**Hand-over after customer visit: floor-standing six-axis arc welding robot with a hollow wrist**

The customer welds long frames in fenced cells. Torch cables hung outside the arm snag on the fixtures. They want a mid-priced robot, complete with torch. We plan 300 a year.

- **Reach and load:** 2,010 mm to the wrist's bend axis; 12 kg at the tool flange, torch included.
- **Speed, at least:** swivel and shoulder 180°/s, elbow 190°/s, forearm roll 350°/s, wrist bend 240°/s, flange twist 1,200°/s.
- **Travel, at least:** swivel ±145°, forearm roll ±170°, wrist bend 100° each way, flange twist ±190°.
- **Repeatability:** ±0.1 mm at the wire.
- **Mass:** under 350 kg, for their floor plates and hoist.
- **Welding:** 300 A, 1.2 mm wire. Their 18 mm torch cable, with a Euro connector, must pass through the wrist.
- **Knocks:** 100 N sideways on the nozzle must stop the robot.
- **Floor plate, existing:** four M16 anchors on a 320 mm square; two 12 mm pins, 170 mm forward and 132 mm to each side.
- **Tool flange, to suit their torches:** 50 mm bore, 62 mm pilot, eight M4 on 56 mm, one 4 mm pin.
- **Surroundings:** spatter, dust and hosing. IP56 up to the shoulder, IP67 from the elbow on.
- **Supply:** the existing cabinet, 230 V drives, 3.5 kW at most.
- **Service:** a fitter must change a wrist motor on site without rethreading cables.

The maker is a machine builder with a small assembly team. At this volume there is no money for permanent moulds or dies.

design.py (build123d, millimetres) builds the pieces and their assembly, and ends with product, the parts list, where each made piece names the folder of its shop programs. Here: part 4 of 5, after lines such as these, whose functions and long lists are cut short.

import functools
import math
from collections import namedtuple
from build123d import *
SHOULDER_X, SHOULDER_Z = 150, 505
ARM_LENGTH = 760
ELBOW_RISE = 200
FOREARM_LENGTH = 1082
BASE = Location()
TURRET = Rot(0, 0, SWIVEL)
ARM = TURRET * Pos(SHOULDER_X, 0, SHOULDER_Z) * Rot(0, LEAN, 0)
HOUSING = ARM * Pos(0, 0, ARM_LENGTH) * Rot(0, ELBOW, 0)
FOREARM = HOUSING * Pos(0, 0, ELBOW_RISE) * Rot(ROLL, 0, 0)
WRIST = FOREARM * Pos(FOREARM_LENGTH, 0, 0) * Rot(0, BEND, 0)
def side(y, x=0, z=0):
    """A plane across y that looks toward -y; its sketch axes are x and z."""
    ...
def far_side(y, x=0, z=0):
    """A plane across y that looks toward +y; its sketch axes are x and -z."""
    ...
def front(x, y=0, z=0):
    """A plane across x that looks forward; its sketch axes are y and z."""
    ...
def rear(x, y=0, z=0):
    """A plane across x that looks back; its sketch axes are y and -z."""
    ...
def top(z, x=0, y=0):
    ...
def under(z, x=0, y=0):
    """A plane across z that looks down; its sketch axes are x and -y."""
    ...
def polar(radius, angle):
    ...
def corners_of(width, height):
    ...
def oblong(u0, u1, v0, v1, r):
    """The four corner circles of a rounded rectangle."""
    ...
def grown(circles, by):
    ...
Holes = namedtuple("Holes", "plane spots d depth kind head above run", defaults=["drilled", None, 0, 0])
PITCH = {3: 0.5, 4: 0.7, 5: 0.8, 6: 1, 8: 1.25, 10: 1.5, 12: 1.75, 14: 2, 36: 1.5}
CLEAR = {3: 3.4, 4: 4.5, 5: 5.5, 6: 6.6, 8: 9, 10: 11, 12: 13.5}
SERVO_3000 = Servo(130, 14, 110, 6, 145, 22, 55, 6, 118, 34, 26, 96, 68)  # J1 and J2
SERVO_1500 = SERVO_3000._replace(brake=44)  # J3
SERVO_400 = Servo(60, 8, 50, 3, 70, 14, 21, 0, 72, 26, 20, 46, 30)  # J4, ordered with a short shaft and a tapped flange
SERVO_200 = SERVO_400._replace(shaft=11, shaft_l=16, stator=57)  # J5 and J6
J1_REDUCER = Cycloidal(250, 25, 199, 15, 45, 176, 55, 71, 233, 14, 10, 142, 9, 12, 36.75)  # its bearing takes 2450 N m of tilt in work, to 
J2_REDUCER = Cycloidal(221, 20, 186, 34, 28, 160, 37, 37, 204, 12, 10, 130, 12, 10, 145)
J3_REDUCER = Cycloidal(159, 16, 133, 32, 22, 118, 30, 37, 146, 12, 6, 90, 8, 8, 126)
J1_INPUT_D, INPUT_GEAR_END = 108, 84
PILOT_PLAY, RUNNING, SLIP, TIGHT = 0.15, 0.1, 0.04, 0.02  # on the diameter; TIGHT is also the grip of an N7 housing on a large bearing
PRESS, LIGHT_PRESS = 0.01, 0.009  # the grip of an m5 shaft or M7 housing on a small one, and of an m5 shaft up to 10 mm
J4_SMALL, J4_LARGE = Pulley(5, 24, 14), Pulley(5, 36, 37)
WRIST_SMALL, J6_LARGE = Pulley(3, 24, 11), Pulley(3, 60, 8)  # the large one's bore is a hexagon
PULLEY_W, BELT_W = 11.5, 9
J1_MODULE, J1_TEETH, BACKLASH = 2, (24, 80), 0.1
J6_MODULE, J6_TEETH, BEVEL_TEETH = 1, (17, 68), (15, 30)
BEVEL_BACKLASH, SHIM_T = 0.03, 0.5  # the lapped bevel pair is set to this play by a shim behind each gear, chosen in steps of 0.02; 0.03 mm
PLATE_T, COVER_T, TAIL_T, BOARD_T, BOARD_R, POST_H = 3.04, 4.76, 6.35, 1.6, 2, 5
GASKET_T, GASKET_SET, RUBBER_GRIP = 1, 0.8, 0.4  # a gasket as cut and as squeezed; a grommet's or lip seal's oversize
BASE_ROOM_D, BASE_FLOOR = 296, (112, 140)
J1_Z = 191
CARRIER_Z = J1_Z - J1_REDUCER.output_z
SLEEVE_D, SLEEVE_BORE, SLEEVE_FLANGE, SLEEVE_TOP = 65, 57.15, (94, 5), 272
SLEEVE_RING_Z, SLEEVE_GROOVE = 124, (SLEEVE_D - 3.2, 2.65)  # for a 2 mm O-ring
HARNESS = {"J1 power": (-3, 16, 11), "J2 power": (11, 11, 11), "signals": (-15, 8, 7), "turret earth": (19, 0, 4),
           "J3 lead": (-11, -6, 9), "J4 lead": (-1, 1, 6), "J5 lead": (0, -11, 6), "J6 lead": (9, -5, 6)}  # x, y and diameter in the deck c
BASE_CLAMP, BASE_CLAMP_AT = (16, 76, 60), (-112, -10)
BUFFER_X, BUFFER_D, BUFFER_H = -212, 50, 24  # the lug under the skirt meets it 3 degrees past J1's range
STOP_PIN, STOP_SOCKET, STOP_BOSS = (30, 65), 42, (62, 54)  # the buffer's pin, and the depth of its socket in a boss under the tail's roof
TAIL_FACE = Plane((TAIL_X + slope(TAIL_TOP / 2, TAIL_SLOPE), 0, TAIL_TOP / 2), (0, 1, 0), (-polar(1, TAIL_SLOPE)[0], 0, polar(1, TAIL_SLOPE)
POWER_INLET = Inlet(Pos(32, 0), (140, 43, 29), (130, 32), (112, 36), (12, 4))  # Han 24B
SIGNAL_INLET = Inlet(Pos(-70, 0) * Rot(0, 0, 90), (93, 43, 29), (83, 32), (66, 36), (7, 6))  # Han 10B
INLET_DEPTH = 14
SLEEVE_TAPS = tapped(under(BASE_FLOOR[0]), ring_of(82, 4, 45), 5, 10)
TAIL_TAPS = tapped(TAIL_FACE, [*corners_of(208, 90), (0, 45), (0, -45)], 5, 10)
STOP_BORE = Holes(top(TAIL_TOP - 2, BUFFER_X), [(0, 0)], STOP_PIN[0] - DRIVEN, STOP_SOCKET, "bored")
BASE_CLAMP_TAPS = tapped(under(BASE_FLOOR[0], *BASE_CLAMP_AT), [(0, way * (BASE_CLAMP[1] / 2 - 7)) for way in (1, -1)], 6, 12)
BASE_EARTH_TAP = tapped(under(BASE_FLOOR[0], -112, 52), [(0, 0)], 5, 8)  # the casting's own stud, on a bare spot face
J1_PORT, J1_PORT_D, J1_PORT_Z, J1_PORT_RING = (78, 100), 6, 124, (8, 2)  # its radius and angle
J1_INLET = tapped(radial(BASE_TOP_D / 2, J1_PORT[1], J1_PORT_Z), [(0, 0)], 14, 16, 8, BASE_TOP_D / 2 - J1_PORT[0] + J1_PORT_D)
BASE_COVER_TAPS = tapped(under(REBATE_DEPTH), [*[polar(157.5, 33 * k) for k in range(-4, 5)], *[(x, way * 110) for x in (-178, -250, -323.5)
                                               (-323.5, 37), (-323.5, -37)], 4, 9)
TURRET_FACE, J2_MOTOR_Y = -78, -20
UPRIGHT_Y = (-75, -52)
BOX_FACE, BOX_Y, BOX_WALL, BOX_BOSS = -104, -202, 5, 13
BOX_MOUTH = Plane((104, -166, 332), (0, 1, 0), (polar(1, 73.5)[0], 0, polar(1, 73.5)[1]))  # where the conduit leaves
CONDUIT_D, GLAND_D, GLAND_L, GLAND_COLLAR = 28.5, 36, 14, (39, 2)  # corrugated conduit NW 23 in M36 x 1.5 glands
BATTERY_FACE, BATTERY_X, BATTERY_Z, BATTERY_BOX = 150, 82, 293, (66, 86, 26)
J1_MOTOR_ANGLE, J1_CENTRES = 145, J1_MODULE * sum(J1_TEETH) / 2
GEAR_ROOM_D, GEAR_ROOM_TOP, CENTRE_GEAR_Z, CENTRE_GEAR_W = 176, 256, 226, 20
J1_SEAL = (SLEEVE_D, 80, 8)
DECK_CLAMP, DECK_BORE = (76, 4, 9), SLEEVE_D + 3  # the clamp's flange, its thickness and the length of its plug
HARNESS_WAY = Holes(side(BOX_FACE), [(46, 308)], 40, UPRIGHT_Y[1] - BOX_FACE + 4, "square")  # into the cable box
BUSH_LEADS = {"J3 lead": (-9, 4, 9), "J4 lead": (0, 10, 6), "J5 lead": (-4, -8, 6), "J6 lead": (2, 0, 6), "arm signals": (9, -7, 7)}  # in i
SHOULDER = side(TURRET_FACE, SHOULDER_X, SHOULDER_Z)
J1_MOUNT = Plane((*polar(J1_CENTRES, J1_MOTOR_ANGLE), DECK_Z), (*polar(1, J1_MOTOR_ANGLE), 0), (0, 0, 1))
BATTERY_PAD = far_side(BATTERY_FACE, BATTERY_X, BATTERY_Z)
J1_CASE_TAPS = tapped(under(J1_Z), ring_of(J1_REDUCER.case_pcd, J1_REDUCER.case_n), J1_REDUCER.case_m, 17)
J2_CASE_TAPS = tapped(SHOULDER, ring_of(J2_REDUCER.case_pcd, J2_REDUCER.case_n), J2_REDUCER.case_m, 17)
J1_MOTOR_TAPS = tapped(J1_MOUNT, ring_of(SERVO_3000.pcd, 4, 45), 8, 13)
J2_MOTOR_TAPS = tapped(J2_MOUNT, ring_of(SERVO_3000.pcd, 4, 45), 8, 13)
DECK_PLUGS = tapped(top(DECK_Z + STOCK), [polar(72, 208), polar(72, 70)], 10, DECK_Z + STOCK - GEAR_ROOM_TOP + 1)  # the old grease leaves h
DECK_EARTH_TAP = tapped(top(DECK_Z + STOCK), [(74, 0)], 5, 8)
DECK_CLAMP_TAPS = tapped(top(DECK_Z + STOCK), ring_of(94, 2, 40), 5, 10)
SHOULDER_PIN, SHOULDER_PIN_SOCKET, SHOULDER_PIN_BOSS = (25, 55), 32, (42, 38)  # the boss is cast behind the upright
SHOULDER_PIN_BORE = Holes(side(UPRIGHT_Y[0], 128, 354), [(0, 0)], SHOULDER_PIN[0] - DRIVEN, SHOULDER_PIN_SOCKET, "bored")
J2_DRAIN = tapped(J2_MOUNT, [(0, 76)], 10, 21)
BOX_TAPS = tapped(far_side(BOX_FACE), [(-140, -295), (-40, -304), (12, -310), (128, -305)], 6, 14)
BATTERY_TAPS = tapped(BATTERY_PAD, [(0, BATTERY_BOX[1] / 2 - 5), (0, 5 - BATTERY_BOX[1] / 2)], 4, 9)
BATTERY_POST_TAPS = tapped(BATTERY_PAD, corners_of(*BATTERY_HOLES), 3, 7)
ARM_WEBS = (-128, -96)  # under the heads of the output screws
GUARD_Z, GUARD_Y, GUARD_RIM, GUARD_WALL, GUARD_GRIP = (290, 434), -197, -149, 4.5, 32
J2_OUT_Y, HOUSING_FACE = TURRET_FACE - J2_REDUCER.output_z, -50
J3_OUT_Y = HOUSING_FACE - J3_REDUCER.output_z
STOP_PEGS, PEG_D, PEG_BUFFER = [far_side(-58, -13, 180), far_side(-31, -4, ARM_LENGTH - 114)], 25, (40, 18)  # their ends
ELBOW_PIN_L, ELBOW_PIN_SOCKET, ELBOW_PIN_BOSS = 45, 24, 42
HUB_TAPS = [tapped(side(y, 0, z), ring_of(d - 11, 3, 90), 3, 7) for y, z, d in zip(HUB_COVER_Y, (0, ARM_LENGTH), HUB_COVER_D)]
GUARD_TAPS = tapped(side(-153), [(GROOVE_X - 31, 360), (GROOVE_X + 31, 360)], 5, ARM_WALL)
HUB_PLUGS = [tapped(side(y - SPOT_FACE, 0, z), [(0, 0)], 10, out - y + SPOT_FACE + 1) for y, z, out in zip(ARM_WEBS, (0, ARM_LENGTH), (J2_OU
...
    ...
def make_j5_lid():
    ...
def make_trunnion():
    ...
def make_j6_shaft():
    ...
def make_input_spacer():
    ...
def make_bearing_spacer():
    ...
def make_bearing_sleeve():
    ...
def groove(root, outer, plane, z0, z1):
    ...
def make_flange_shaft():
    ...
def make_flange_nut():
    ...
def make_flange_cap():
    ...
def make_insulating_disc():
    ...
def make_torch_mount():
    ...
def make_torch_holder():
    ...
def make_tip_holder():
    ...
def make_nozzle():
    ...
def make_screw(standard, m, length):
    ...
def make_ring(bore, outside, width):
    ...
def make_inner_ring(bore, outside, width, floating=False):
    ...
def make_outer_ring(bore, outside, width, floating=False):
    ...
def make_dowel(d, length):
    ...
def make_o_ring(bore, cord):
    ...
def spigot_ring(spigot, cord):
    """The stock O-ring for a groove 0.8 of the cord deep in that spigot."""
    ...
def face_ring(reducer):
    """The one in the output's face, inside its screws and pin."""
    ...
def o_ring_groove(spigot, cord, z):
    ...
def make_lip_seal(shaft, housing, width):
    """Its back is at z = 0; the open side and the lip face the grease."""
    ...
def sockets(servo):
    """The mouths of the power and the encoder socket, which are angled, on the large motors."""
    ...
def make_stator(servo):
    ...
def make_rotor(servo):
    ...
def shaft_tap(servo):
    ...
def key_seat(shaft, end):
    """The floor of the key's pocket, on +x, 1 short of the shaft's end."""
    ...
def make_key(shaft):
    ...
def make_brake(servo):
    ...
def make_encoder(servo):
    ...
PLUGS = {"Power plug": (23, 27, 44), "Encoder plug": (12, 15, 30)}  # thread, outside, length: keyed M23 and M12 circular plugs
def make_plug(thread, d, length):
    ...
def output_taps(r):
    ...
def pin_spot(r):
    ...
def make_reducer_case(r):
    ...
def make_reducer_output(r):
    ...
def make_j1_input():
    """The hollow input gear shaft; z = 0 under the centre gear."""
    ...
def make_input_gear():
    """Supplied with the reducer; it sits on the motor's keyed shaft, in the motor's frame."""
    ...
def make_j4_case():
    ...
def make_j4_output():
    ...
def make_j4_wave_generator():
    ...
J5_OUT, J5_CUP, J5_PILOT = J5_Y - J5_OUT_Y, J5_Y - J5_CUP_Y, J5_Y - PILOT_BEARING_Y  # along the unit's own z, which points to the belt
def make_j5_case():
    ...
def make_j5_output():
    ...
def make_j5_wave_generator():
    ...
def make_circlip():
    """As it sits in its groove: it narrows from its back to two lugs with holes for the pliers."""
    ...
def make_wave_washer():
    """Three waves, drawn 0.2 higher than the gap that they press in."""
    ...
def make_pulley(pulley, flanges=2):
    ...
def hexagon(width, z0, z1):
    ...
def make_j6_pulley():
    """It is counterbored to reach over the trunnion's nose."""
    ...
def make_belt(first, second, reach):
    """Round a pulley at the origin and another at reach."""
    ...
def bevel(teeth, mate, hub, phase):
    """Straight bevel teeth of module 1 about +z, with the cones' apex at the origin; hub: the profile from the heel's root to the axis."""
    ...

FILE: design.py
def make_bevel_wheel():
    end = SHAFT_BEARING_X[0]
    with BuildPart() as part:
        add(bevel(*BEVEL_TEETH[::-1], [(24, 12), (BEVEL_HUB, 12), (BEVEL_HUB, end - 1), (SHAFT_SHOULDER + 1, end - 1), (SHAFT_SHOULDER + 1, end), (0, end)], 180 / BEVEL_TEETH[1]))
        cut(rod(SHAFT_END[0], top(0), 0, end), rod(CROSS_PIN.d, far_side(0, 0, CROSS_PIN.plane.origin.X), -BEVEL_HUB, BEVEL_HUB))
    return part.part


def make_bevel_pinion():
    seat, end = INPUT_BEARING_Y[0] - SHIM_T - J6_SHAFT_Y, NOSE_Y - J6_SHAFT_Y
    with BuildPart() as part:
        add(bevel(*BEVEL_TEETH, [(RING_SHOULDER, seat), (INPUT_BEARING[0] + LIGHT_PRESS, seat), (INPUT_BEARING[0] + LIGHT_PRESS, end - 0.3), (0, end - 0.3)], 0))
        add(hexagon(J6_LARGE.bore - PRESS, end - 1, end + HEXAGON_L))
        machine(PINION_TAP)
    return part.part


# Fittings.
def make_inlet(inlet):
    (length, width, height), (along, across) = inlet.size, [v / 2 for v in inlet.cut]
    with BuildPart() as part:
        add(prism(oblong(-length / 2, length / 2, -width / 2, width / 2, 4), top(0), 0, 4))
        add(prism(oblong(-along - 4, along + 4, 1 - width / 2, width / 2 - 1, 5), top(0), 4, height))
        add(prism(oblong(1 - along, along - 1, 1 - across, across - 1, 3), top(0), -INLET_DEPTH, 0))
        cut(prism(oblong(-along, along, 1 - across, across - 1, 3), top(0), 12, height))
        with Locations(top(12)), GridLocations(1.3 * along / inlet.pins[0], 1.5 * across / inlet.pins[1], *inlet.pins):
            Cylinder(0.8, 9, align=(Align.CENTER, Align.CENTER, Align.MIN))
        machine(Holes(top(4), corners_of(*inlet.holes), CLEAR[4], 4))
    return part.part


def make_earth_lug():
    thickness, reach, barrel, height = EARTH_LUG
    with BuildPart() as part:
        add(prism([(0, 0, EARTH_WASHER[1] / 2), (0, reach, barrel / 2 + 0.5)], top(0), 0, thickness))
        add(rod(barrel, top(0, 0, reach), 0, height))
        cut(rod(EARTH_WASHER[0], top(0), 0, thickness))
    return part.part


@functools.cache
def make_buffer(pin, d, height):
    with BuildPart() as part:
        add(turned([(pin - RUBBER_GRIP, 0), (d, 0, 2), (d, height, 2), (pin - RUBBER_GRIP, height)]))
    return part.part


def make_gland():
    with BuildPart() as part:
        add(turned([(0, -GLAND_L), (GLAND_D - 2, -GLAND_L), (GLAND_D, 1 - GLAND_L), (GLAND_D, 0), (GLAND_COLLAR[0], 0), GLAND_COLLAR,
                    (CONDUIT_D + 1, GLAND_COLLAR[1]), (CONDUIT_D + 1, 3 - GLAND_L), (0, 3 - GLAND_L)]))
    return part.part


def make_grommet(hole, bore, length, leads=()):
    """With leads (u, v, diameter), a membrane closes it round them."""
    with BuildPart() as part:
        add(turned([(bore, -length), (hole - 1, -length), (hole + RUBBER_GRIP, 1 - length), (hole + RUBBER_GRIP, 0), (hole + 5, 0), (hole + 5, 2), (bore, 2)]))
        if leads:
            add(rod(bore + 1, top(0), 1, 2))
            cut(*[rod(d, top(0, u, v), 0, 3) for u, v, d in leads])
    return part.part


def make_harness_clamp():
    """It turns with the turret, grips and seals the harness where it leaves the sleeve, and shuts the deck with an O-ring."""
    d, thickness, plug = DECK_CLAMP
    with BuildPart() as part:
        add(turned([(0, -plug), (DECK_BORE - 2, -plug), (DECK_BORE - RUNNING, 1 - plug), (DECK_BORE - RUNNING, 0), (d, 0), (d, thickness), (0, thickness)]))
        add(prism([(u, v, 7) for u, v in DECK_CLAMP_TAPS.spots], top(0), 0, thickness))
        cut(*[rod(lead, top(0, x, y), -plug, thickness) for x, y, lead in HARNESS.values()], o_ring_groove(DECK_BORE, 2, -plug / 2))
        machine(Holes(top(thickness), DECK_CLAMP_TAPS.spots, CLEAR[5], thickness))
    return part.part


def make_base_clamp():
    """It hangs under the base's roof, in the frame of its screws."""
    length, width, height = BASE_CLAMP
    with BuildPart() as part:
        add(prism(oblong(-length / 2, length / 2, -width / 2, width / 2, 2), top(0), 0, height))
        for name, (_, _, d) in HARNESS.items():
            at = BASE_CLAMP_TAPS.plane.to_local_coords(strand(name)[0])
            cut(rod(d, front(0, at.Y, at.Z), -length, length))
        machine(Holes(top(height), BASE_CLAMP_TAPS.spots, CLEAR[6], height))
    return part.part


def make_lead_clamp():
    """It grips the wrist's leads, and the tube that guides the torch cable."""
    with BuildPart() as part:
        add(rod(LEAD_CLAMP[0] + RUBBER_GRIP, top(0), 0, LEAD_CLAMP[1]))
        cut(*[rod(d, top(0, u, v), 0, LEAD_CLAMP[1]) for u, v, d in (*FORK_LEADS.values(), (0, TORCH_WAY[0], FORK_GUIDE[0] - RUBBER_GRIP))])
    return part.part


def make_guide_boot():
    """z = 0 on the torch socket's inner face."""
    (d, socket, tube), (u, v, lead) = GUIDE_BOOT, SENSOR_LEAD
    with BuildPart() as part:
        add(turned([(INLET_D - RUBBER_GRIP, -socket), (d, -socket), (d, tube, 2), (J4_GUIDE[0] - RUBBER_GRIP, tube), (J4_GUIDE[0] - RUBBER_GRIP, 0), (INLET_D - RUBBER_GRIP, 0)]))
        cut(rod(lead, top(0, u, v), 0, tube))
    return part.part


def barb(u, z, way):
    """A catch 0.6 high on the face x = way * u; its ramp runs out toward -z."""
    return prism([(way * x, z - down, 0) for x, down in ((u - 0.2, 0), (u + 0.6, 0), (u - 0.2, 1.9))][::-way], side(0), -1.5, 1.5)


def plug_nose(kind, play):
    """What enters the socket, with its key on +x."""
    return [prism(plug_outline(kind, play - PLUG_WALL), top(0), -7 - play, 0), block(0, WRIST_PLUGS[kind][0] / 2 - 0.5 + play, -1 - play, 1 + play, -7 - play, 0)]


@functools.cache
def make_wrist_socket(kind):
    """z = 0 on its mouth; a collar and two barbs hold it in the holder, and the plug latches in its window."""
    half = WRIST_PLUGS[kind][0] / 2
    with BuildPart() as part:
        add([prism(plug_outline(kind), top(0), -SOCKET_L, 0), prism(plug_outline(kind, 1), top(0), -SOCKET_COLLAR, 2 - SOCKET_COLLAR)])
        add([barb(half, -SOCKET_COLLAR - PLUG_HOLDER[0], way) for way in (1, -1)])
        cut(*plug_nose(kind, 0.05), block(-half - 1, 0, -1.6, 1.6, -4, -2))
    return part.part


@functools.cache
def make_wrist_plug(kind):
    with BuildPart() as part:
        add([prism(plug_outline(kind), top(0), 0, PLUG_L), *plug_nose(kind, 0), barb(WRIST_PLUGS[kind][0] / 2 - PLUG_WALL, -2, -1)])
    return part.part


def make_grommet_strip():
    """Its two lips take the battery cover's wall between them."""
    wall = front(-BATTERY_BOX[0] / 2)
    with BuildPart() as part:
        add([prism(BATTERY_NOTCH, wall, 0, 3.1), prism(grown(BATTERY_NOTCH, 2), wall, -1.5, 0), prism(grown(BATTERY_NOTCH, 2), wall, 3.1, 4.5)])
        split(bisect_by=Plane.XY)
        cut(*[rod(d, front(wall.origin.X, v, z), -2, 5) for v, z, d in BATTERY_LEADS])
    return part.part


def make_torch_socket():
    """Euro torch connector, M32 x 1.5."""
    with BuildPart() as part:
        add(turned([(0, -INLET_L), (INLET_D, -INLET_L), (INLET_D, 0), (INLET_FLANGE, 0), (INLET_FLANGE, 4), (38, 4), (38, 20), (30, 20), (30, 8), (0, 8)]))
    return part.part


def make_socket_nut():
    with BuildPart() as part:
        with BuildSketch():
            RegularPolygon(19, 6, major_radius=False)
            Circle(INLET_D / 2, mode=Mode.SUBTRACT)
        extrude(amount=5)
    return part.part


def make_end_cap():
    with BuildPart() as part:
        add(turned([(0, 0), (BEVEL_ROOM_D + RUBBER_GRIP, 0), (BEVEL_ROOM_D + RUBBER_GRIP, 7), (BEVEL_ROOM_D - 2.4, 7), (BEVEL_ROOM_D - 2.4, 1.2), (0, 1.2)]))
    return part.part


def make_shock_sensor():
    m, _, length = SENSOR_THREAD
    nose, (width, reach) = SENSOR_X + length, NECK_KEY
    with BuildPart() as part:
        add(turned([(SENSOR_BORE, MOUNT_FLOOR), (MOUNT_BORE - 2, MOUNT_FLOOR), (MOUNT_BORE - SLIP, MOUNT_FLOOR + 1), (MOUNT_BORE - SLIP, MOUNT_X[1]), *BELLOWS,
                    (m, SENSOR_X), (m, nose - 1), (m - 2, nose), (SENSOR_BORE, nose)], front(0)))
        cut(block(JACKET_PILOT_X, nose, -(width + TIGHT) / 2, (width + TIGHT) / 2, 0, reach + 0.2), rod(SENSOR_PIN.d, front(MOUNT_FLOOR, *SENSOR_PIN.spots[0]), 0, 6))
    return part.part


def make_sensor_sleeve():
    with BuildPart() as part:
        add(groove(CONTACT_D, SENSOR_BORE, front(0), MOUNT_FLOOR, CONE[1][1]))
    return part.part


def make_sensor_slip_ring():
    with BuildPart() as part:
        add(turned([(CONTACT_D, SWIVEL_X), (SLIP_RING_D, SWIVEL_X, 1), (SLIP_RING_D, MOUNT_FLOOR), (CONTACT_D, MOUNT_FLOOR)], front(0)))
    return part.part


def make_sensor_contact():
    floor = CONE_RING_X - 4.5
    with BuildPart() as part:
        add(turned([(WIRE_WAY, SWIVEL_X), (CONTACT_D, SWIVEL_X), (CONTACT_D, CONE[1][1]), *CONE[::-1], (CONE[0][0], floor), (WIRE_WAY, floor)], front(0)))
    return part.part


def swan(d, start, end):
    """A round bar along the neck, with a turned start on its axis and a turned end at its tip, both as (diameter, z)."""
    bend, run = front(SWAN_BEND.X), -SWAN_RUN[1]
    elbow = Solid.revolve(Face(Wire.make_circle(d / 2, bend)), SWAN_ANGLE, Axis(SWAN_BEND, (0, 1, 0)))
    return turned([(0, start[0][1]), *start, (d, SWAN_BEND.X), (0, SWAN_BEND.X)], front(0)).fuse(elbow, turned([(0, run), (d, run), *end, (0, end[-1][1])], TIP))


def neck_core_skin():
    (nose, _), (collar, _), (d, head), x = *CONE, CORE_D, CONE_RING_X - 3.5
    return swan(d, [(nose - 1, x), (nose - SLIP, x + C), (nose - SLIP, CONE[0][1]), *CONE, (collar, JACKET_COLLAR[1]), (d, JACKET_COLLAR[1])], [(d, -20), (head, -20), (head, 0)])


def neck_sheath_skin():
    d, head = SHEATH_D
    start = [(SENSOR_BORE - 3, JACKET_PILOT_X), (SENSOR_BORE - 3, SWAN_X - 3), (d, SWAN_X - 3)]
    return swan(d, start, [(d, -22), (head, -22), (head, -2), (SWAN_SLEEVE[0], -2), (SWAN_SLEEVE[0], 0)])


def make_swan_core():
    with BuildPart() as part:
        add(neck_core_skin())
        cut(swan(WIRE_WAY, [(WIRE_WAY, MOUNT_FLOOR)], [(WIRE_WAY, -TIP_THREAD[2] - 3), (TIP_THREAD[0], -TIP_THREAD[2] - 3), (TIP_THREAD[0], 1)]))
        cut(o_ring_groove(CONE[0][0], CONE_RING, 0).moved(front(CONE_RING_X).location))
    return part.part


def make_swan_sheath():
    with BuildPart() as part:
        add(neck_sheath_skin())
        cut(neck_core_skin())
    return part.part


def make_swan_neck():
    """The steel jacket."""
    (collar, x), (width, reach), (sleeve, length), pilot = JACKET_COLLAR, NECK_KEY, SWAN_SLEEVE, SENSOR_BORE - TIGHT
    start = [(pilot - 2 * C, JACKET_PILOT_X), (pilot, JACKET_PILOT_X + C), (pilot, x), (collar, x), (collar, SWAN_X),
             (HOLDER_BORE - RUNNING, SWAN_X), (HOLDER_BORE - RUNNING, HOLDER_X[1] - 2), (SWAN_D, HOLDER_X[1])]
    with BuildPart() as part:
        add(swan(SWAN_D, start, [(SWAN_D, -length), (sleeve, 2 - length), (sleeve, -2)]))
        add(block(JACKET_PILOT_X + 1, x, -width / 2, width / 2, 0, reach))
        cut(neck_sheath_skin())
    return part.part


def make_nozzle_bush():
    """It seats on the tip holder's collar; the gas comes out between the two."""
    end = BUSH_L + NOZZLE_THREAD[2]
    with BuildPart() as part:
        add(turned([(TIP_COLLAR[0] + C, 0.2), (BUSH_D, 0.2), (BUSH_D, BUSH_L), (NOZZLE_THREAD[0], BUSH_L),
                    (NOZZLE_THREAD[0], end - C), (NOZZLE_THREAD[0] - 2 * C, end), (BUSH_THREAD[0], end),
                    (BUSH_THREAD[0], TIP_COLLAR[1]), (TIP_COLLAR[0] + C, TIP_COLLAR[1])]))
    return part.part


def make_contact_tip():
    d, length, m, thread = CONTACT_TIP
    with BuildPart() as part:
        add(turned([(1.4, 3 - thread), (3, -thread), (m, -thread), (m, 0), (d, 0), (d, length - 6), (d - 3.5, length), (1.4, length)]))
    return part.part


# ---------------------------------------------------------------- where the units sit
J1_MOTOR = TURRET * J1_MOUNT.location * Rot(180, 0, 0)
J2_MOTOR = TURRET * side(J2_MOTOR_Y, SHOULDER_X, SHOULDER_Z).location * Rot(0, 0, 90)
J3_MOTOR = HOUSING * side(HOUSING_BACK).location * Rot(0, 0, 180)
J4_MOTOR = HOUSING * front(J4_MOTOR_X, -J4_CENTRES, ELBOW_RISE).location
J5_MOTOR, J6_MOTOR = (FOREARM * seat.location for seat in MOTOR_SEATS)
J1_CASE, J1_CARRIER = TURRET * under(J1_Z).location, BASE * under(J1_Z).location
J2_CASE, J2_OUTPUT = TURRET * SHOULDER.location, ARM * side(TURRET_FACE).location
J3_CASE, J3_OUTPUT = HOUSING * side(HOUSING_FACE).location, ARM * side(HOUSING_FACE, 0, ARM_LENGTH).location
J4_CASE = HOUSING * Pos(0, 0, ELBOW_RISE)
J5_CASE, J5_OUTPUT = FOREARM * J5_CASE_TAPS.plane.location, WRIST * side(J5_Y).location
CENTRE_GEAR_AT = TURRET * Pos(0, 0, CENTRE_GEAR_Z) * Rot(0, 0, J1_MOTOR_ANGLE + 180 / J1_TEETH[1])
J6_SHAFT_AT, J6_INPUT = WRIST * Pos(0, J6_SHAFT_Y, 0), WRIST * far_side(0).location
TAIL, BATTERY, HUB = BASE * TAIL_FACE.offset(GASKET_SET).location, TURRET * BATTERY_PAD.location, HOUSING * HUB_POST_TAPS.plane.location
REAR = HOUSING * REAR_TAPS.plane.offset(GASKET_SET).location
EARTHS = [frame * taps.plane.location * Pos(*taps.spots[0]) for frame, taps in ((TAIL, EARTH_TAP), (TURRET, DECK_EARTH_TAP), (BASE, BASE_EARTH_TAP))]
TORCH_TIP = WRIST * TIP.location
PULLEYS = {"J4 motor": J4_MOTOR * Pos(0, 0, J4_PULLEY_X - J4_MOTOR_X), "J5 motor": J5_MOTOR * Pos(0, 0, WRIST_MOTOR_Y[0] - J5_PULLEY_Y), "J5 input": J5_CASE * Pos(0, 0, J5_Y - J5_PULLEY_Y),
           "J6 motor": J6_MOTOR * Pos(0, 0, J6_PULLEY_Y - WRIST_MOTOR_Y[1]), "J6 input": J6_INPUT * Pos(0, 0, J6_PULLEY_Y)}
SMALL_PULLEYS = ("J5 motor", "J5 input", "J6 motor")
KEY_SEATS = {"J4 motor": J4_MOTOR * key_seat(SERVO_400.shaft, SERVO_400.shaft_l), "J5 motor": J5_MOTOR * key_seat(SERVO_200.shaft, SERVO_200.shaft_l),
             "J5 input": PULLEYS["J5 input"] * key_seat(WRIST_SMALL.bore, PULLEY_W), "J6 motor": J6_MOTOR * key_seat(SERVO_200.shaft, SERVO_200.shaft_l)}
GLANDS = (TURRET * BOX_MOUTH.location, HOUSING * SNOUT.location)
SOCKETS = {name: FOREARM * socket_at(name).location for name in FORK_LEADS}
LARGE_MOTORS = ((J1_MOTOR, SERVO_3000), (J2_MOTOR, SERVO_3000), (J3_MOTOR, SERVO_1500))


def seated(frame, holes, grip):
    """A place over each hole, grip above its plane."""
    return [frame * holes.plane.location * Pos(u, v, grip) for u, v in holes.spots]


def set_screw(name, pulley):
    return PULLEYS[name] * rear((TIGHT - pulley.bore) / 2 - 4, 0, PULLEY_W / 2).location


# standard, thread, length, places
SCREWS = {
    "Carrier screw": ("ISO4762", 12, 45, seated(J1_CARRIER, output_taps(J1_REDUCER), CARRIER_Z - BASE_FLOOR[0])),
    "J1 sleeve screw": ("ISO4762", 5, 12, seated(BASE, SLEEVE_TAPS, SLEEVE_FLANGE[1])),
    "Tail screw": ("ISO4762", 5, 16, seated(BASE, TAIL_TAPS, GASKET_SET + TAIL_T)),
    "Inlet screw": ("ISO4762", 4, 10, seated(TAIL, INLET_TAPS, 4)),
    "Earth screw": ("ISO4762", 5, 8, [place * Pos(0, 0, EARTH_WASHER[2] + EARTH_LUG[0]) for place in EARTHS]),
    "Base clamp screw": ("ISO4762", 6, 70, seated(BASE, BASE_CLAMP_TAPS, BASE_CLAMP[2])),
    "Base cover screw": ("ISO7380", 4, 10, seated(BASE, BASE_COVER_TAPS, GASKET_SET + PLATE_T)),
    "Base grease plug": ("ISO4026", 14, 14, seated(BASE, J1_INLET, 0)),
    "Deck clamp screw": ("ISO4762", 5, 12, seated(TURRET, DECK_CLAMP_TAPS, DECK_CLAMP[1])),
    "J1 case screw": ("ISO4762", 10, 40, seated(TURRET, J1_CASE_TAPS, J1_REDUCER.flange)),
    "Centre gear screw": ("ISO4762", 6, 20, seated(CENTRE_GEAR_AT, CENTRE_GEAR_TAPS, GEAR_WEB)),
    "Pinion screw": ("ISO10642", 5, 16, [J1_MOTOR * Pos(0, 0, PINION_Z[2] + WASHER[1])]),
    "Input gear screw": ("ISO4762", 5, 40, [motor * Pos(0, 0, INPUT_GEAR_END) for motor in (J2_MOTOR, J3_MOTOR)]),
    "Motor screw": ("ISO4762", 8, 25, [p for frame, taps in ((TURRET, J1_MOTOR_TAPS), (TURRET, J2_MOTOR_TAPS), (HOUSING, J3_MOTOR_TAPS)) for p in seated(frame, taps, SERVO_3000.flange)]),
    "Grease plug": ("ISO4026", 10, 10, [p for frame, taps in ((TURRET, DECK_PLUGS), (TURRET, J2_DRAIN), (ARM, HUB_PLUGS[0]), (ARM, HUB_PLUGS[1]), (HOUSING, J3_DRAIN))
                                        for p in seated(frame, taps, 0)]),
    "Box screw": ("ISO4762", 6, 65, seated(TURRET, BOX_TAPS, UPRIGHT_Y[1] + 2 - BOX_FACE)),
    "Battery cover screw": ("ISO4762", 4, 30, seated(TURRET, BATTERY_TAPS, GASKET_SET + BATTERY_BOX[2] - 4)),
    "Board screw": ("ISO4762", 3, 12, seated(TURRET, BATTERY_POST_TAPS, POST_H + BOARD_T) + seated(HOUSING, HUB_POST_TAPS, POST_H + BOARD_T)),
    "J2 case screw": ("ISO4762", 10, 35, seated(TURRET, J2_CASE_TAPS, J2_REDUCER.flange)),
    "J2 output screw": ("ISO4762", 10, 30, seated(J2_OUTPUT, output_taps(J2_REDUCER), J2_OUT_Y - ARM_WEBS[0])),
    "J3 case screw": ("ISO4762", 6, 30, seated(HOUSING, J3_CASE_TAPS, J3_REDUCER.flange)),
    "J3 output screw": ("ISO4762", 8, 30, seated(J3_OUTPUT, output_taps(J3_REDUCER), J3_OUT_Y - ARM_WEBS[1])),
    "Hub cover screw": ("ISO10642", 3, 8, seated(ARM, HUB_TAPS[0], PLATE_T) + seated(ARM, HUB_TAPS[1], PLATE_T)),
    "Guard screw": ("ISO4762", 5, 40, seated(ARM, GUARD_TAPS, GUARD_GRIP)),
    "J4 case screw": ("ISO4762", 5, 25, seated(HOUSING, J4_CASE_TAPS, J4_FLANGE_T)),
    "J4 pulley screw": ("ISO4762", 3, 16, seated(J4_CASE, J4_HUB_TAPS, J4_HUB_X - J4_PULLEY_X)),
    "Bracket screw": ("ISO4762", 5, 12, seated(HOUSING, BRACKET_TAPS, PLATE_T)),
    "Small motor screw": ("ISO7380", 4, 10, [p for motor in (J4_MOTOR, J5_MOTOR, J6_MOTOR) for p in seated(motor, SMALL_MOTOR_TAPS, PLATE_T)]),
    "Pulley screw": ("ISO4026", 3, 4, [set_screw("J4 motor", J4_SMALL), *[set_screw(name, WRIST_SMALL) for name in SMALL_PULLEYS]]),
    "J6 pulley screw": ("ISO10642", 4, 16, [J6_INPUT * Pos(0, 0, J6_HUB_Y)]),
    "Cap screw": ("ISO4762", 5, 60, seated(HOUSING, CAP_TAPS, CAP_GRIP)),
    "Rear cover screw": ("ISO4762", 4, 10, seated(HOUSING, REAR_TAPS, GASKET_SET + PLATE_T)),
    "Roll flange screw": ("ISO4762", 5, 12, seated(FOREARM, J4_OUT_TAPS, NECK_X[0] - J4_OUT_X - 5.5)),
    "J4 sleeve screw": ("ISO4762", 3, 8, seated(FOREARM, J4_SLEEVE_TAPS, J4_SLEEVE_COLLAR[1])),
    "Neck screw": ("ISO4762", 6, 25, [p for row in NECK_TAPS for p in seated(FOREARM, row, NECK_FLANGE_T)]),
    "Holder screw": ("ISO7380", 4, 12, seated(FOREARM, HOLDER_TAPS, PLUG_HOLDER[1])),
    "Motor plate screw": ("ISO7380", 4, 10, seated(FOREARM, PLATE_TAPS[0], PLATE_T) + seated(FOREARM, PLATE_TAPS[1], PLATE_T)),
    "Blanking screw": ("ISO4762", 8, 10, seated(FOREARM, BLANKING_TAP, 0) + seated(HOUSING, GAUGE_TAP, 0)),
    "Fork cover screw": ("ISO10642", 4, 12, seated(FOREARM, COVER_TAPS[0], GASKET_SET + COVER_T) + seated(FOREARM, COVER_TAPS[1], GASKET_SET + COVER_T)),
    "J5 case screw": ("ISO7380", 4, 16, seated(FOREARM, J5_CASE_TAPS, J5_FLANGE_T + J5_LID_T)),

    "J5 output screw": ("ISO4762", 5, 16, seated(WRIST, J5_OUT_TAPS, J5_OUT_Y - J5_CUP_Y)),
    "Trunnion screw": ("ISO4762", 4, 20, seated(WRIST, TRUNNION_HOLES, -TRUNNION_HOLES.head[1])),
    "Sleeve lock screw": ("ISO4026", 4, 8, seated(WRIST, SLEEVE_LOCK, J6_SHAFT_Y + CARTRIDGE_FLAT[0] + 8 - EAR_Y[3])),
    "Wrist grease plug": ("ISO4026", 6, 6, seated(WRIST, GEAR_PORTS, 0) + seated(WRIST, BEVEL_PORT, 0)),
    "Flange cap screw": ("ISO10642", 4, 14, seated(WRIST, FLANGE_CAP_HOLES, 0)),
    "Disc screw": ("ISO10642", 4, 14, seated(WRIST, DISC_CUTS[0], 0)),
    "Mount screw": ("ISO4762", 4, 20, seated(WRIST, DISC_TAPS, FLUTE_X - DISC_X[1])),
    "Sensor screw": ("ISO4026", 5, 16, [p for taps in SENSOR_TAPS for p in seated(WRIST, taps, -2 - SLIP / 2)]),
}


def screws(name):
    *size, places = SCREWS[name]
    return [place * make_screw(*size) for place in places]


if __name__ == "__main__":
    large = [make(SERVO_3000) for make in (make_stator, make_rotor, make_brake, make_encoder)]
    small = [make(SERVO_200) for make in (make_stator, make_rotor, make_brake, make_encoder)]
    power_plug, encoder_plug, input_gear, lug = make_plug(*PLUGS["Power plug"]), make_plug(*PLUGS["Encoder plug"]), make_input_gear(), make_earth_lug()
    gland, motor_plate, gasket, motor_ring = make_gland(), make_motor_plate(), make_fork_gasket(), make_o_ring(*spigot_ring(SERVO_3000.pilot, 2))
    grommets, squeezed = [HOUSING * hole.plane.location for hole in J3_GROMMETS], Pos(0, 0, (GASKET_SET - GASKET_T) / 2)
    torch_grommet = make_grommet(TORCH_WAY[1], FORK_GUIDE[0] - RUBBER_GRIP, FORK_WALL + 2, [(0, 0, TORCH_D - RUBBER_GRIP)])  # its membrane seals on the sliding torch cable
    shaft_bearings = [J6_SHAFT_AT * front(x).location for x in SHAFT_BEARING_X]
    input_bearings = [J6_INPUT * Pos(0, 0, y) for y in INPUT_BEARING_Y]
    flange_bearings = [WRIST * front(FLANGE_BEARING_X + k * FLANGE_BEARING[2]).location for k in (0, 1)]
    far_bearing, j5_bearing = FOREARM * far_side(FAR_BEARING_Y, FOREARM_LENGTH).location, J5_CASE * Pos(0, 0, J5_Y - J5_BEARING_Y)
    fork_sides = [FOREARM * side(y, FOREARM_LENGTH).location for y in (FORK_Y[0], FORK_Y[1] + GASKET_SET)]

    assembly = Compound(children=[
        BASE * make_base(),  # Base-1
        BASE * make_j1_sleeve(),  # J1 sleeve-1
        BASE * Pos(0, 0, SLEEVE_RING_Z) * make_o_ring(*spigot_ring(SLEEVE_D, 2)),  # Sleeve O-ring-1
        BASE * BASE_CLAMP_TAPS.plane.location * make_base_clamp(),  # Base clamp-1
        TURRET * DECK_CLAMP_TAPS.plane.location * make_harness_clamp(),  # Harness clamp-1
        TURRET * DECK_CLAMP_TAPS.plane.offset(-DECK_CLAMP[2] / 2).location * make_o_ring(*spigot_ring(DECK_BORE, 2)),  # Clamp O-ring-1
        BASE * BASE_COVER_TAPS.plane.location * squeezed * make_base_gasket(),  # Base gasket-1
        BASE * BASE_COVER_TAPS.plane.offset(GASKET_SET).location * make_base_cover(),  # Base cover-1
        BASE * Pos(*polar(*J1_PORT), CARRIER_Z + 0.8) * make_o_ring(*J1_PORT_RING),  # Port O-ring-1
        J1_CARRIER * Pos(0, 0, J1_REDUCER.output_z - 0.8) * make_o_ring(*face_ring(J1_REDUCER)),  # Carrier O-ring-1
        BASE * TAIL_FACE.location * squeezed * make_tail_gasket(),  # Tail gasket-1
        TAIL * make_connector_plate(),  # Connector plate-1
        TAIL * Pos(0, 0, TAIL_T) * POWER_INLET.at * make_inlet(POWER_INLET),  # Power inlet-1
        TAIL * Pos(0, 0, TAIL_T) * SIGNAL_INLET.at * make_inlet(SIGNAL_INLET),  # Signal inlet-1
        *[place * make_ring(*EARTH_WASHER) for place in EARTHS],  # Earth washer
        *[place * Pos(0, 0, EARTH_WASHER[2]) * lug for place in EARTHS],  # Earth lug
        BASE * STOP_BORE.plane.offset(-STOP_SOCKET).location * make_dowel(*STOP_PIN),  # Stop pin-1
        BASE * STOP_BORE.plane.location * make_buffer(STOP_PIN[0], BUFFER_D, BUFFER_H),  # Buffer-1
        J1_CARRIER * make_reducer_output(J1_REDUCER),  # J1 carrier-1
        J1_CASE * make_reducer_case(J1_REDUCER),  # J1 case-1
        CENTRE_GEAR_AT * make_j1_input(),  # J1 input shaft-1
        J1_CASE * Pos(0, 0, -7) * make_o_ring(*spigot_ring(J1_REDUCER.spigot, 3)),  # J1 O-ring-1
        CENTRE_GEAR_AT * make_centre_gear(),  # Centre gear-1
        TURRET * make_turret(),  # Turret-1
        TURRET * SHOULDER_PIN_BORE.plane.offset(-SHOULDER_PIN_SOCKET).location * make_dowel(*SHOULDER_PIN),  # Shoulder stop pin-1
        TURRET * SHOULDER_PIN_BORE.plane.offset(SHOULDER_PIN[1] - SHOULDER_PIN_SOCKET - PEG_BUFFER[1]).location * make_buffer(SHOULDER_PIN[0], *PEG_BUFFER),  # Shoulder buffer-1
        TURRET * under(GEAR_ROOM_TOP + 2 + J1_SEAL[2]).location * make_lip_seal(*J1_SEAL),  # J1 seal-1
        *[motor * large[0] for motor in (J1_MOTOR, J2_MOTOR)],  # Main stator
        *[motor * large[1] for motor in (J1_MOTOR, J2_MOTOR)],  # Main rotor
        *[motor * large[2] for motor in (J1_MOTOR, J2_MOTOR)],  # Main brake
        *[motor * large[3] for motor in (J1_MOTOR, J2_MOTOR)],  # Main encoder
        *[motor * Pos(0, 0, servo.pilot_h / 2) * motor_ring for motor, servo in LARGE_MOTORS],  # Motor O-ring
        *[motor * sockets(servo)[0].location * power_plug for motor, servo in LARGE_MOTORS],  # Power plug
        *[motor * sockets(servo)[1].location * encoder_plug for motor, servo in LARGE_MOTORS],  # Encoder plug
        J1_MOTOR * make_j1_pinion(),  # J1 pinion-1
        J1_MOTOR * Pos(0, 0, PINION_Z[2]) * make_pinion_washer(),  # Pinion washer-1
        *[place * make_grommet(HARNESS_WAY.d, HARNESS_WAY.d - 5, 12, BUSH_LEADS.values()) for place in seated(TURRET, HARNESS_WAY, 0)],  # Harness bush
        TURRET * make_cable_box(),  # Cable box-1
        *[place * gland for place in GLANDS],  # Conduit gland
        BATTERY * Pos(0, 0, POST_H) * make_battery_board(),  # Battery board-1
        BATTERY * squeezed * make_battery_gasket(),  # Battery gasket-1
        BATTERY * Pos(0, 0, GASKET_SET) * make_grommet_strip(),  # Grommet strip-1
        BATTERY * Pos(0, 0, GASKET_SET) * make_battery_cover(),  # Battery cover-1
        *[place * make_ring(3.2, 6, POST_H) for place in seated(TURRET, BATTERY_POST_TAPS, 0) + seated(HOUSING, HUB_POST_TAPS, 0)],  # Board spacer
        J2_CASE * make_reducer_case(J2_REDUCER),  # J2 case-1
        J2_OUTPUT * make_reducer_output(J2_REDUCER),  # J2 output-1
        J2_MOTOR * input_gear,  # J2 input gear-1
        J2_CASE * Pos(0, 0, -7) * make_o_ring(*spigot_ring(J2_REDUCER.spigot, 3)),  # J2 O-ring-1
        *[place * Pos(*pin_spot(r), r.output_z - 11) * make_dowel(OUTPUT_PIN, 20) for place, r in ((J1_CARRIER, J1_REDUCER), (J2_OUTPUT, J2_REDUCER), (J3_OUTPUT, J3_REDUCER))],  # Output pin
        *[place * Pos(0, 0, r.output_z - 0.8) * make_o_ring(*face_ring(r)) for place, r in ((J2_OUTPUT, J2_REDUCER), (J3_OUTPUT, J3_REDUCER))],  # Output O-ring
        ARM * make_lower_arm(),  # Lower arm-1
        ARM * STOP_PEGS[1].offset(-ELBOW_PIN_L).location * make_dowel(PEG_D, ELBOW_PIN_L),  # Elbow stop pin-1
        *[ARM * end.offset(-PEG_BUFFER[1]).location * make_buffer(PEG_D, *PEG_BUFFER) for end in STOP_PEGS],  # Arm buffer
        ARM * HUB_TAPS[0].plane.location * make_shoulder_cover(),  # Shoulder cover-1
        ARM * HUB_TAPS[1].plane.location * make_elbow_cover(),  # Elbow cover-1
        ARM * make_conduit_guard(),  # Conduit guard-1
        J3_CASE * make_reducer_case(J3_REDUCER),  # J3 case-1
        J3_OUTPUT * make_reducer_output(J3_REDUCER),  # J3 output-1
        J3_MOTOR * input_gear,  # J3 input gear-1
        J3_CASE * Pos(0, 0, -7) * make_o_ring(*spigot_ring(J3_REDUCER.spigot, 3)),  # J3 O-ring-1
        HOUSING * make_elbow_housing(),  # Elbow housing-1
        J3_MOTOR * make_stator(SERVO_1500),  # J3 stator-1
        J3_MOTOR * make_rotor(SERVO_1500),  # J3 rotor-1
        J3_MOTOR * make_brake(SERVO_1500),  # J3 brake-1
        J3_MOTOR * make_encoder(SERVO_1500),  # J3 encoder-1
        grommets[0] * make_grommet(J3_GROMMETS[0].d, J3_GROMMETS[0].d - 6, HOUSING_WALL, [(0, 0, J3_LEADS[0])]),  # Power grommet-1
        grommets[1] * make_grommet(J3_GROMMETS[1].d, J3_GROMMETS[1].d - 4, HOUSING_WALL, [(0, 0, J3_LEADS[1])]),  # Encoder grommet-1
        *[place * make_grommet(SIGNAL_WAY.d, SIGNAL_WAY.d - 4, HOUSING_WALL, SIGNAL_LEADS.values()) for place in seated(HOUSING, SIGNAL_WAY, 0)],  # Signal grommet
        HOUSING * side(GEARBOX_Y[0]).location * squeezed * make_cap_gasket(),  # Cap gasket-1
        HOUSING * make_elbow_cap(),  # Elbow cap-1
        HUB * Pos(0, 0, POST_H) * make_encoder_board(),  # Encoder board-1
        HOUSING * REAR_TAPS.plane.location * squeezed * make_rear_gasket(),  # Rear gasket-1
        REAR * make_rear_cover(),  # Rear cover-1
        REAR * Pos(0, 0, PLATE_T) * make_torch_socket(),  # Torch socket-1
        REAR * Pos(0, 0, -5) * make_socket_nut(),  # Socket nut-1
        J4_CASE * front(J4_GUIDE_X[0]).location * make_guide_boot(),  # Guide boot-1
        J4_CASE * make_j4_guide(),  # J4 guide-1
        J4_MOTOR * make_motor_bracket(),  # Motor bracket-1
        J4_MOTOR * make_stator(SERVO_400),  # J4 stator-1
        J4_MOTOR * make_rotor(SERVO_400),  # J4 rotor-1
        J4_MOTOR * make_brake(SERVO_400),  # J4 brake-1
        J4_MOTOR * make_encoder(SERVO_400),  # J4 encoder-1
        KEY_SEATS["J4 motor"] * make_key(J4_SMALL.bore),  # J4 key-1
        PULLEYS["J4 motor"] * make_pulley(J4_SMALL),  # J4 motor pulley-1
        PULLEYS["J4 motor"] * make_belt(J4_SMALL, J4_LARGE, (J4_CENTRES, 0)),  # J4 belt-1
        J4_CASE * make_j4_pulley(),  # J4 pulley-1
        J4_CASE * make_j4_case(),  # J4 case-1
        J4_CASE * make_j4_wave_generator(),  # J4 wave generator-1
        FOREARM * make_j4_output(),  # J4 output-1
        FOREARM * make_roll_flange(),  # Roll flange-1
        FOREARM * make_j4_sleeve(),  # J4 sleeve-1
        FOREARM * make_neck(),  # Neck-1
        *[FOREARM * front(x - 7, *NECK_PIN_SPOT[0]).location * make_dowel(NECK_PIN, 14) for x in NECK_X],  # Neck pin
        FOREARM * make_fork(),  # Fork-1
        FOREARM * front(NECK_X[1] + NECK_PILOT_H + 1).location * make_lead_clamp(),  # Lead clamp-1
        FOREARM * front(FUNNEL_X, 0, TORCH_WAY[0]).location * torch_grommet,  # Torch grommet-1
        FOREARM * Pos(0, 0, TORCH_WAY[0]) * make_fork_guide(),  # Fork guide-1
        FOREARM * make_plug_holder(),  # Plug holder-1
        *[SOCKETS[f"J{axis} power"] * make_wrist_socket("power") for axis in (5, 6)],  # Wrist power socket
        *[SOCKETS[f"J{axis} power"] * make_wrist_plug("power") for axis in (5, 6)],  # Wrist power plug
        *[SOCKETS[f"J{axis} encoder"] * make_wrist_socket("encoder") for axis in (5, 6)],  # Wrist encoder socket
        *[SOCKETS[f"J{axis} encoder"] * make_wrist_plug("encoder") for axis in (5, 6)],  # Wrist encoder plug
        *[motor * motor_plate for motor in (J5_MOTOR, J6_MOTOR)],  # Motor plate
        *[motor * small[0] for motor in (J5_MOTOR, J6_MOTOR)],  # Wrist stator
        *[motor * small[1] for motor in (J5_MOTOR, J6_MOTOR)],  # Wrist rotor
        *[motor * small[2] for motor in (J5_MOTOR, J6_MOTOR)],  # Wrist brake
        *[motor * small[3] for motor in (J5_MOTOR, J6_MOTOR)],  # Wrist encoder
        *[KEY_SEATS[name] * make_key(WRIST_SMALL.bore) for name in SMALL_PULLEYS],  # Wrist key
        *[PULLEYS[name] * make_pulley(WRIST_SMALL) for name in ("J5 motor", "J6 motor")],  # Wrist pulley
        PULLEYS["J5 input"] * make_pulley(WRIST_SMALL, 1),  # J5 pulley-1
        PULLEYS["J6 input"] * make_j6_pulley(),  # J6 pulley-1
        PULLEYS["J5 motor"] * make_belt(WRIST_SMALL, WRIST_SMALL, (FOREARM_LENGTH - WRIST_MOTOR_X[0], -WRIST_MOTOR_Z)),  # J5 belt-1
        PULLEYS["J6 motor"] * make_belt(WRIST_SMALL, J6_LARGE, (FOREARM_LENGTH - WRIST_MOTOR_X[1], WRIST_MOTOR_Z)),  # J6 belt-1
        *[place * squeezed * gasket for place in fork_sides],  # Fork gasket
        fork_sides[0] * Pos(0, 0, GASKET_SET) * make_near_cover(),  # Near cover-1
        FOREARM * far_side(FORK_Y[1] + GASKET_SET, FOREARM_LENGTH).location * make_far_cover(),  # Far cover-1
        J5_CASE * make_j5_case(),  # J5 case-1
        J5_OUTPUT * make_j5_output(),  # J5 output-1
        J5_CASE * make_j5_wave_generator(),  # J5 wave generator-1
        J5_CASE * Pos(0, 0, J5_FLANGE_T) * make_j5_lid(),  # J5 lid-1
        j5_bearing * make_inner_ring(*J5_BEARING),  # J5 bearing inner-1
        j5_bearing * make_outer_ring(*J5_BEARING),  # J5 bearing outer-1
        j5_bearing * Pos(0, 0, -J5_CIRCLIP[0]) * make_circlip(),  # J5 circlip-1
        J5_CASE * Pos(0, 0, J5_PILOT) * make_inner_ring(*PILOT_BEARING, floating=True),  # Pilot bearing inner-1
        J5_CASE * Pos(0, 0, J5_PILOT) * make_outer_ring(*PILOT_BEARING, floating=True),  # Pilot bearing outer-1
        J5_OUTPUT * Pos(0, 0, J5_PILOT - WAVE_GAP) * make_wave_washer(),  # Wave washer-1
        far_bearing * make_inner_ring(*FAR_BEARING, floating=True),  # Trunnion bearing inner-1
        far_bearing * make_outer_ring(*FAR_BEARING, floating=True),  # Trunnion bearing outer-1
        WRIST * make_wrist_body(),  # Wrist body-1
        WRIST * make_trunnion(),  # Trunnion-1
        input_bearings[0] * Pos(0, 0, -SHIM_T) * make_ring(*PINION_SHIM),  # Pinion shim-1
        input_bearings[0] * make_inner_ring(*INPUT_BEARING),  # Input bearing inner-1
        input_bearings[0] * make_outer_ring(*INPUT_BEARING),  # Input bearing outer-1
        input_bearings[0] * Pos(0, 0, INPUT_BEARING[2]) * make_input_spacer(),  # Input spacer-1
        input_bearings[1] * make_inner_ring(*PULLEY_BEARING),  # Pulley bearing inner-1
        input_bearings[1] * make_outer_ring(*PULLEY_BEARING),  # Pulley bearing outer-1
        J6_INPUT * Pos(0, 0, J6_SHAFT_Y) * make_bevel_pinion(),  # Bevel pinion-1
        J6_SHAFT_AT * front(0).location * make_bevel_wheel(),  # Bevel wheel-1
        J6_SHAFT_AT * make_j6_shaft(),  # J6 shaft-1
        J6_SHAFT_AT * top(-BEVEL_HUB / 2, CROSS_PIN.plane.origin.X).location * make_dowel(CROSS_PIN.d, BEVEL_HUB),  # Cross pin-1
        J6_SHAFT_AT * front(CARTRIDGE_X[1], 0, ECCENTRIC / 2).location * make_ring(*WHEEL_SHIM),  # Wheel shim-1
        *[place * make_inner_ring(*SHAFT_BEARING) for place in shaft_bearings],  # Shaft bearing inner
        *[place * make_outer_ring(*SHAFT_BEARING) for place in shaft_bearings],  # Shaft bearing outer
        shaft_bearings[0] * Pos(0, 0, SHAFT_BEARING[2]) * make_bearing_spacer(),  # Bearing spacer-1
        J6_SHAFT_AT * make_bearing_sleeve(),  # Bearing sleeve-1
        J6_SHAFT_AT * front(END_CAP_X).location * make_end_cap(),  # End cap-1
        WRIST * make_flange_shaft(),  # Flange shaft-1
        WRIST * front(TUBE_SEAL_X).location * make_lip_seal(*TUBE_SEAL),  # Tube seal-1
        *[place * make_inner_ring(*FLANGE_BEARING) for place in flange_bearings],  # Flange bearing inner
        *[place * make_outer_ring(*FLANGE_BEARING) for place in flange_bearings],  # Flange bearing outer
        WRIST * make_flange_nut(),  # Flange nut-1
        WRIST * FLANGE_CAP_TAPS.plane.location * squeezed * make_flange_gasket(),  # Flange gasket-1
        WRIST * make_flange_cap(),  # Flange cap-1
        WRIST * rear(FLANGE_CAP_X + C + FLANGE_SEAL[2]).location * make_lip_seal(*FLANGE_SEAL),  # Flange seal-1
        *[place * make_dowel(FLANGE_PIN.d, 10) for hole in (FLANGE_PIN, MOUNT_PIN, SENSOR_PIN) for place in seated(WRIST, hole, -5)],  # Flange pin
        WRIST * make_insulating_disc(),  # Insulating disc-1
        WRIST * make_torch_mount(),  # Torch mount-1
        WRIST * make_shock_sensor(),  # Shock sensor-1
        WRIST * make_sensor_sleeve(),  # Sensor sleeve-1
        WRIST * make_sensor_slip_ring(),  # Sensor slip ring-1
        WRIST * make_sensor_contact(),  # Sensor contact-1
        WRIST * make_torch_holder(),  # Torch holder-1
        WRIST * make_swan_neck(),  # Swan neck-1
        WRIST * make_swan_sheath(),  # Swan sheath-1
        WRIST * make_swan_core(),  # Swan core-1
        WRIST * front(CONE_RING_X).location * make_o_ring(*spigot_ring(CONE[0][0], CONE_RING)),  # Swan O-ring-1
        TORCH_TIP * make_tip_holder(),  # Tip holder-1
        TORCH_TIP * make_nozzle_bush(),  # Nozzle bush-1
        TORCH_TIP * Pos(0, 0, TIP_HOLDER_L) * make_contact_tip(),  # Contact tip-1
        TORCH_TIP * make_nozzle(),  # Nozzle-1
        *screws("Carrier screw"),  # Carrier screw
        *screws("J1 sleeve screw"),  # J1 sleeve screw
        *screws("Tail screw"),  # Tail screw
        *screws("Inlet screw"),  # Inlet screw
        *screws("Earth screw"),  # Earth screw
        *screws("Base clamp screw"),  # Base clamp screw
        *screws("Deck clamp screw"),  # Deck clamp screw
        *screws("J1 case screw"),  # J1 case screw
        *screws("Centre gear screw"),  # Centre gear screw
        *screws("Pinion screw"),  # Pinion screw
        *screws("Input gear screw"),  # Input gear screw
        *screws("Motor screw"),  # Motor screw
        *screws("Grease plug"),  # Grease plug
        *screws("Box screw"),  # Box screw
        *screws("Battery cover screw"),  # Battery cover screw
        *screws("Board screw"),  # Board screw
        *screws("J2 case screw"),  # J2 case screw
        *screws("J2 output screw"),  # J2 output screw
        *screws("J3 case screw"),  # J3 case screw
        *screws("J3 output screw"),  # J3 output screw
        *screws("Hub cover screw"),  # Hub cover screw
        *screws("Guard screw"),  # Guard screw
        *screws("J4 case screw"),  # J4 case screw
        *screws("J4 pulley screw"),  # J4 pulley screw
        *screws("Bracket screw"),  # Bracket screw
        *screws("Small motor screw"),  # Small motor screw
        *screws("Pulley screw"),  # Pulley screw
        *screws("Cap screw"),  # Cap screw
        *screws("Rear cover screw"),  # Rear cover screw
        *screws("Roll flange screw"),  # Roll flange screw
        *screws("J4 sleeve screw"),  # J4 sleeve screw
        *screws("Neck screw"),  # Neck screw
        *screws("Motor plate screw"),  # Motor plate screw
        *screws("Fork cover screw"),  # Fork cover screw

        *screws("Blanking screw"),  # Blanking screw
        *screws("J5 case screw"),  # J5 case screw
        *screws("J5 output screw"),  # J5 output screw
        *screws("Trunnion screw"),  # Trunnion screw
        *screws("Sleeve lock screw"),  # Sleeve lock screw
        *screws("Flange cap screw"),  # Flange cap screw
        *screws("Disc screw"),  # Disc screw
        *screws("Mount screw"),  # Mount screw
        *screws("Sensor screw"),  # Sensor screw
        *screws("J6 pulley screw"),  # J6 pulley screw
        *screws("Base cover screw"),  # Base cover screw
        *screws("Base grease plug"),  # Base grease plug
        *screws("Wrist grease plug"),  # Wrist grease plug
        *screws("Holder screw"),  # Holder screw
    ])

    # ------------------------------------------------------------ the product
    def every(name, first=1, last=None):
        return [f"{name}-{k}" for k in range(first, (last or len(SCREWS[name][3])) + 1)]

    def one(*names):
        return [f"{name}-1" for name in names]

    def point(frame, *p):
        return [round(v, 4) for v in (frame * Pos(*p)).position]

    def way(frame, *d):
        return [round(v, 7) for v in ((frame * Pos(*d)).position - frame.position).normalized()]

    def threads(*tables):
        return [{"male": False, "d": h.d, "pitch": PITCH[h.d], "from": list(h.plane.from_local_coords(s)),
                 "to": list(h.plane.from_local_coords((*s, -h.depth)))} for h in tables for s in h.spots]

    def thread(male, d, pitch, plane, z0, z1):
        return [{"male": male, "d": d, "pitch": pitch, "from": list(plane.offset(z0).origin), "to": list(plane.offset(z1).origin)}]

    WHITE, BLUE_GREY, BLACK = "#eef0f4 paint", "#7d8fb0 paint", "black paint"
    IRON, CAST_ALU, ALU, GEAR_STEEL = "ductile iron", "aluminium A356", "aluminium 6061-T6", "case-hardening steel 16MnCr5"
    made = {
        "Base": (IRON, BLUE_GREY), "Turret": (IRON, WHITE), "Lower arm": (IRON, WHITE), "Cable box": (CAST_ALU, WHITE), "Elbow housing": (CAST_ALU, WHITE), "Neck": (CAST_ALU, WHITE),
        "Fork": (CAST_ALU, WHITE), "Wrist body": (CAST_ALU, WHITE), "Elbow cap": (CAST_ALU, WHITE), "Conduit guard": (CAST_ALU, WHITE), "Battery cover": ("PA12", BLACK),
        "Connector plate": ("mild steel S235", BLUE_GREY), "Motor plate": ("steel DC01", "zinc steel"),
        "Base cover": ("steel DC01", "zinc steel"), "Plug holder": ("PA12", "white plastic"), "J4 guide": ("PTFE", "white plastic"), "Fork guide": ("PTFE", "white plastic"),
        "Motor bracket": ("steel DC01", "zinc steel"), "Rear cover": ("aluminium 5052-H32", WHITE),
        "Shoulder cover": ("aluminium 5052-H32", WHITE), "Elbow cover": ("aluminium 5052-H32", WHITE),
        "Near cover": ("aluminium 5052-H32", WHITE), "Far cover": ("aluminium 5052-H32", WHITE),
        **{f"{name} gasket": ("rubber NBR", "light grey rubber") for name in ("Fork", "Tail", "Base", "Rear", "Cap", "Battery", "Flange")},
        "J1 sleeve": ("steel C45", "blackened steel"), "Centre gear": (GEAR_STEEL, "steel"), "J1 pinion": (GEAR_STEEL, "steel"),
        "Pinion washer": ("steel C45", "steel"), "J4 pulley": (ALU, "aluminium"), "Roll flange": (ALU, WHITE), "J4 sleeve": ("acetal (POM)", "white plastic"), "J5 lid": (ALU, "aluminium"),
        "Trunnion": ("steel C45", "steel"), "J6 shaft": (GEAR_STEEL, "steel"), "Bearing spacer": ("steel C45", "steel"), "Bearing sleeve": ("steel C45", "steel"),
        "Input spacer": ("steel C45", "steel"),
        "Flange shaft": (GEAR_STEEL, "steel"), "Flange nut": ("steel C45", "steel"), "Flange cap": (ALU, "aluminium"),
        "Insulating disc": ("phenolic laminate", "black plastic"), "Torch mount": (ALU, "aluminium"), "Torch holder": ("brass C360", "chrome"),
        "Tip holder": ("brass C360", "brass"), "Nozzle": ("copper", "chrome"),
        "Battery board": ("FR4", "green plastic"), "Encoder board": ("FR4", "green plastic"),
    }
    pieces = {name: {"folder": name.lower().replace(" ", "_"), "material": material, "finish": finish} for name, (material, finish) in made.items()}
    pieces["Torch holder"]["threads"] = thread(False, *SENSOR_THREAD[:2], front(HOLDER_X[0]), 0, SENSOR_THREAD[2] + 2)
    pieces["Flange shaft"]["threads"] = thread(True, *NUT_THREAD, front(0), NUT_RELIEF[2], WRIST_X[1])
    pieces["Flange nut"]["threads"] = thread(False, *NUT_THREAD, front(0), *NUT_X)
    pieces["Tip holder"]["threads"] = thread(True, *TIP_THREAD[:2], top(0), -TIP_THREAD[2], -THREAD_RELIEF) + thread(False, CONTACT_TIP[2], 1, top(TIP_HOLDER_L), 0, -CONTACT_TIP[3] - 1)
    pieces["Tip holder"]["threads"] += thread(True, *BUSH_THREAD[:2], top(TIP_COLLAR[1]), FINE_RELIEF, BUSH_THREAD[2])
    pieces["Nozzle"]["threads"] = thread(False, *NOZZLE_THREAD[:2], top(BUSH_L), 0, NOZZLE_THREAD[2] + 2)
    pieces |= {name: {"bought": f"{standard} M{m}x{length}"} for name, (standard, m, length, _) in SCREWS.items()}
    for name in ("Hub cover screw", "Neck screw", "Blanking screw"):
        pieces[name]["finish"] = WHITE
    for name in ("Fork cover screw", "Guard screw", "Cap screw", "Mount screw", "Earth screw"):
        pieces[name]["finish"] = "zinc steel"

    def buy(name, what, grams=None, finish="steel", material="steel", **more):
        pieces[name] = {"bought": what, "finish": finish, "material": material, **({"grams": grams} if grams else {}), **more}

    for name, servo, rating, grams in (("Main", SERVO_3000, "3 kW 9.55 Nm 5000 rpm, 130 flange", (7200, 2600, 1500, 300)),
                                       ("J3", SERVO_1500, "1.5 kW 4.8 Nm 5000 rpm, 130 flange", (5400, 1900, 1400, 300)),
                                       ("J4", SERVO_400, "400 W 1.27 Nm 5000 rpm, 60 flange", (850, 300, 400, 70)),
                                       ("Wrist", SERVO_200, "200 W 0.64 Nm 5000 rpm, 60 flange", (560, 200, 400, 70))):
        what = f"AC servo motor 230 V {rating}, with PTC thermal protector, 24 V brake and 23-bit absolute encoder"
        buy(f"{name} stator", what, grams[0], BLACK, "aluminium", threads=thread(True, 23, 1, sockets(servo)[0], 0, -10) if servo.key else threads(SMALL_MOTOR_TAPS))
        buy(f"{name} rotor", what, grams[1], threads=threads(shaft_tap(servo)) if servo.key else [])
        buy(f"{name} brake", what, grams[2], BLACK)
        buy(f"{name} encoder", what, grams[3], BLACK, "aluminium", threads=thread(True, 12, 1, sockets(servo)[1], 0, -10) if servo.key else [])
    for name, (m, _, _) in PLUGS.items():
        buy(name, f"keyed circular plug M{m}", None, "black plastic", "PA6", threads=thread(False, m, 1, top(0), -8, 0))
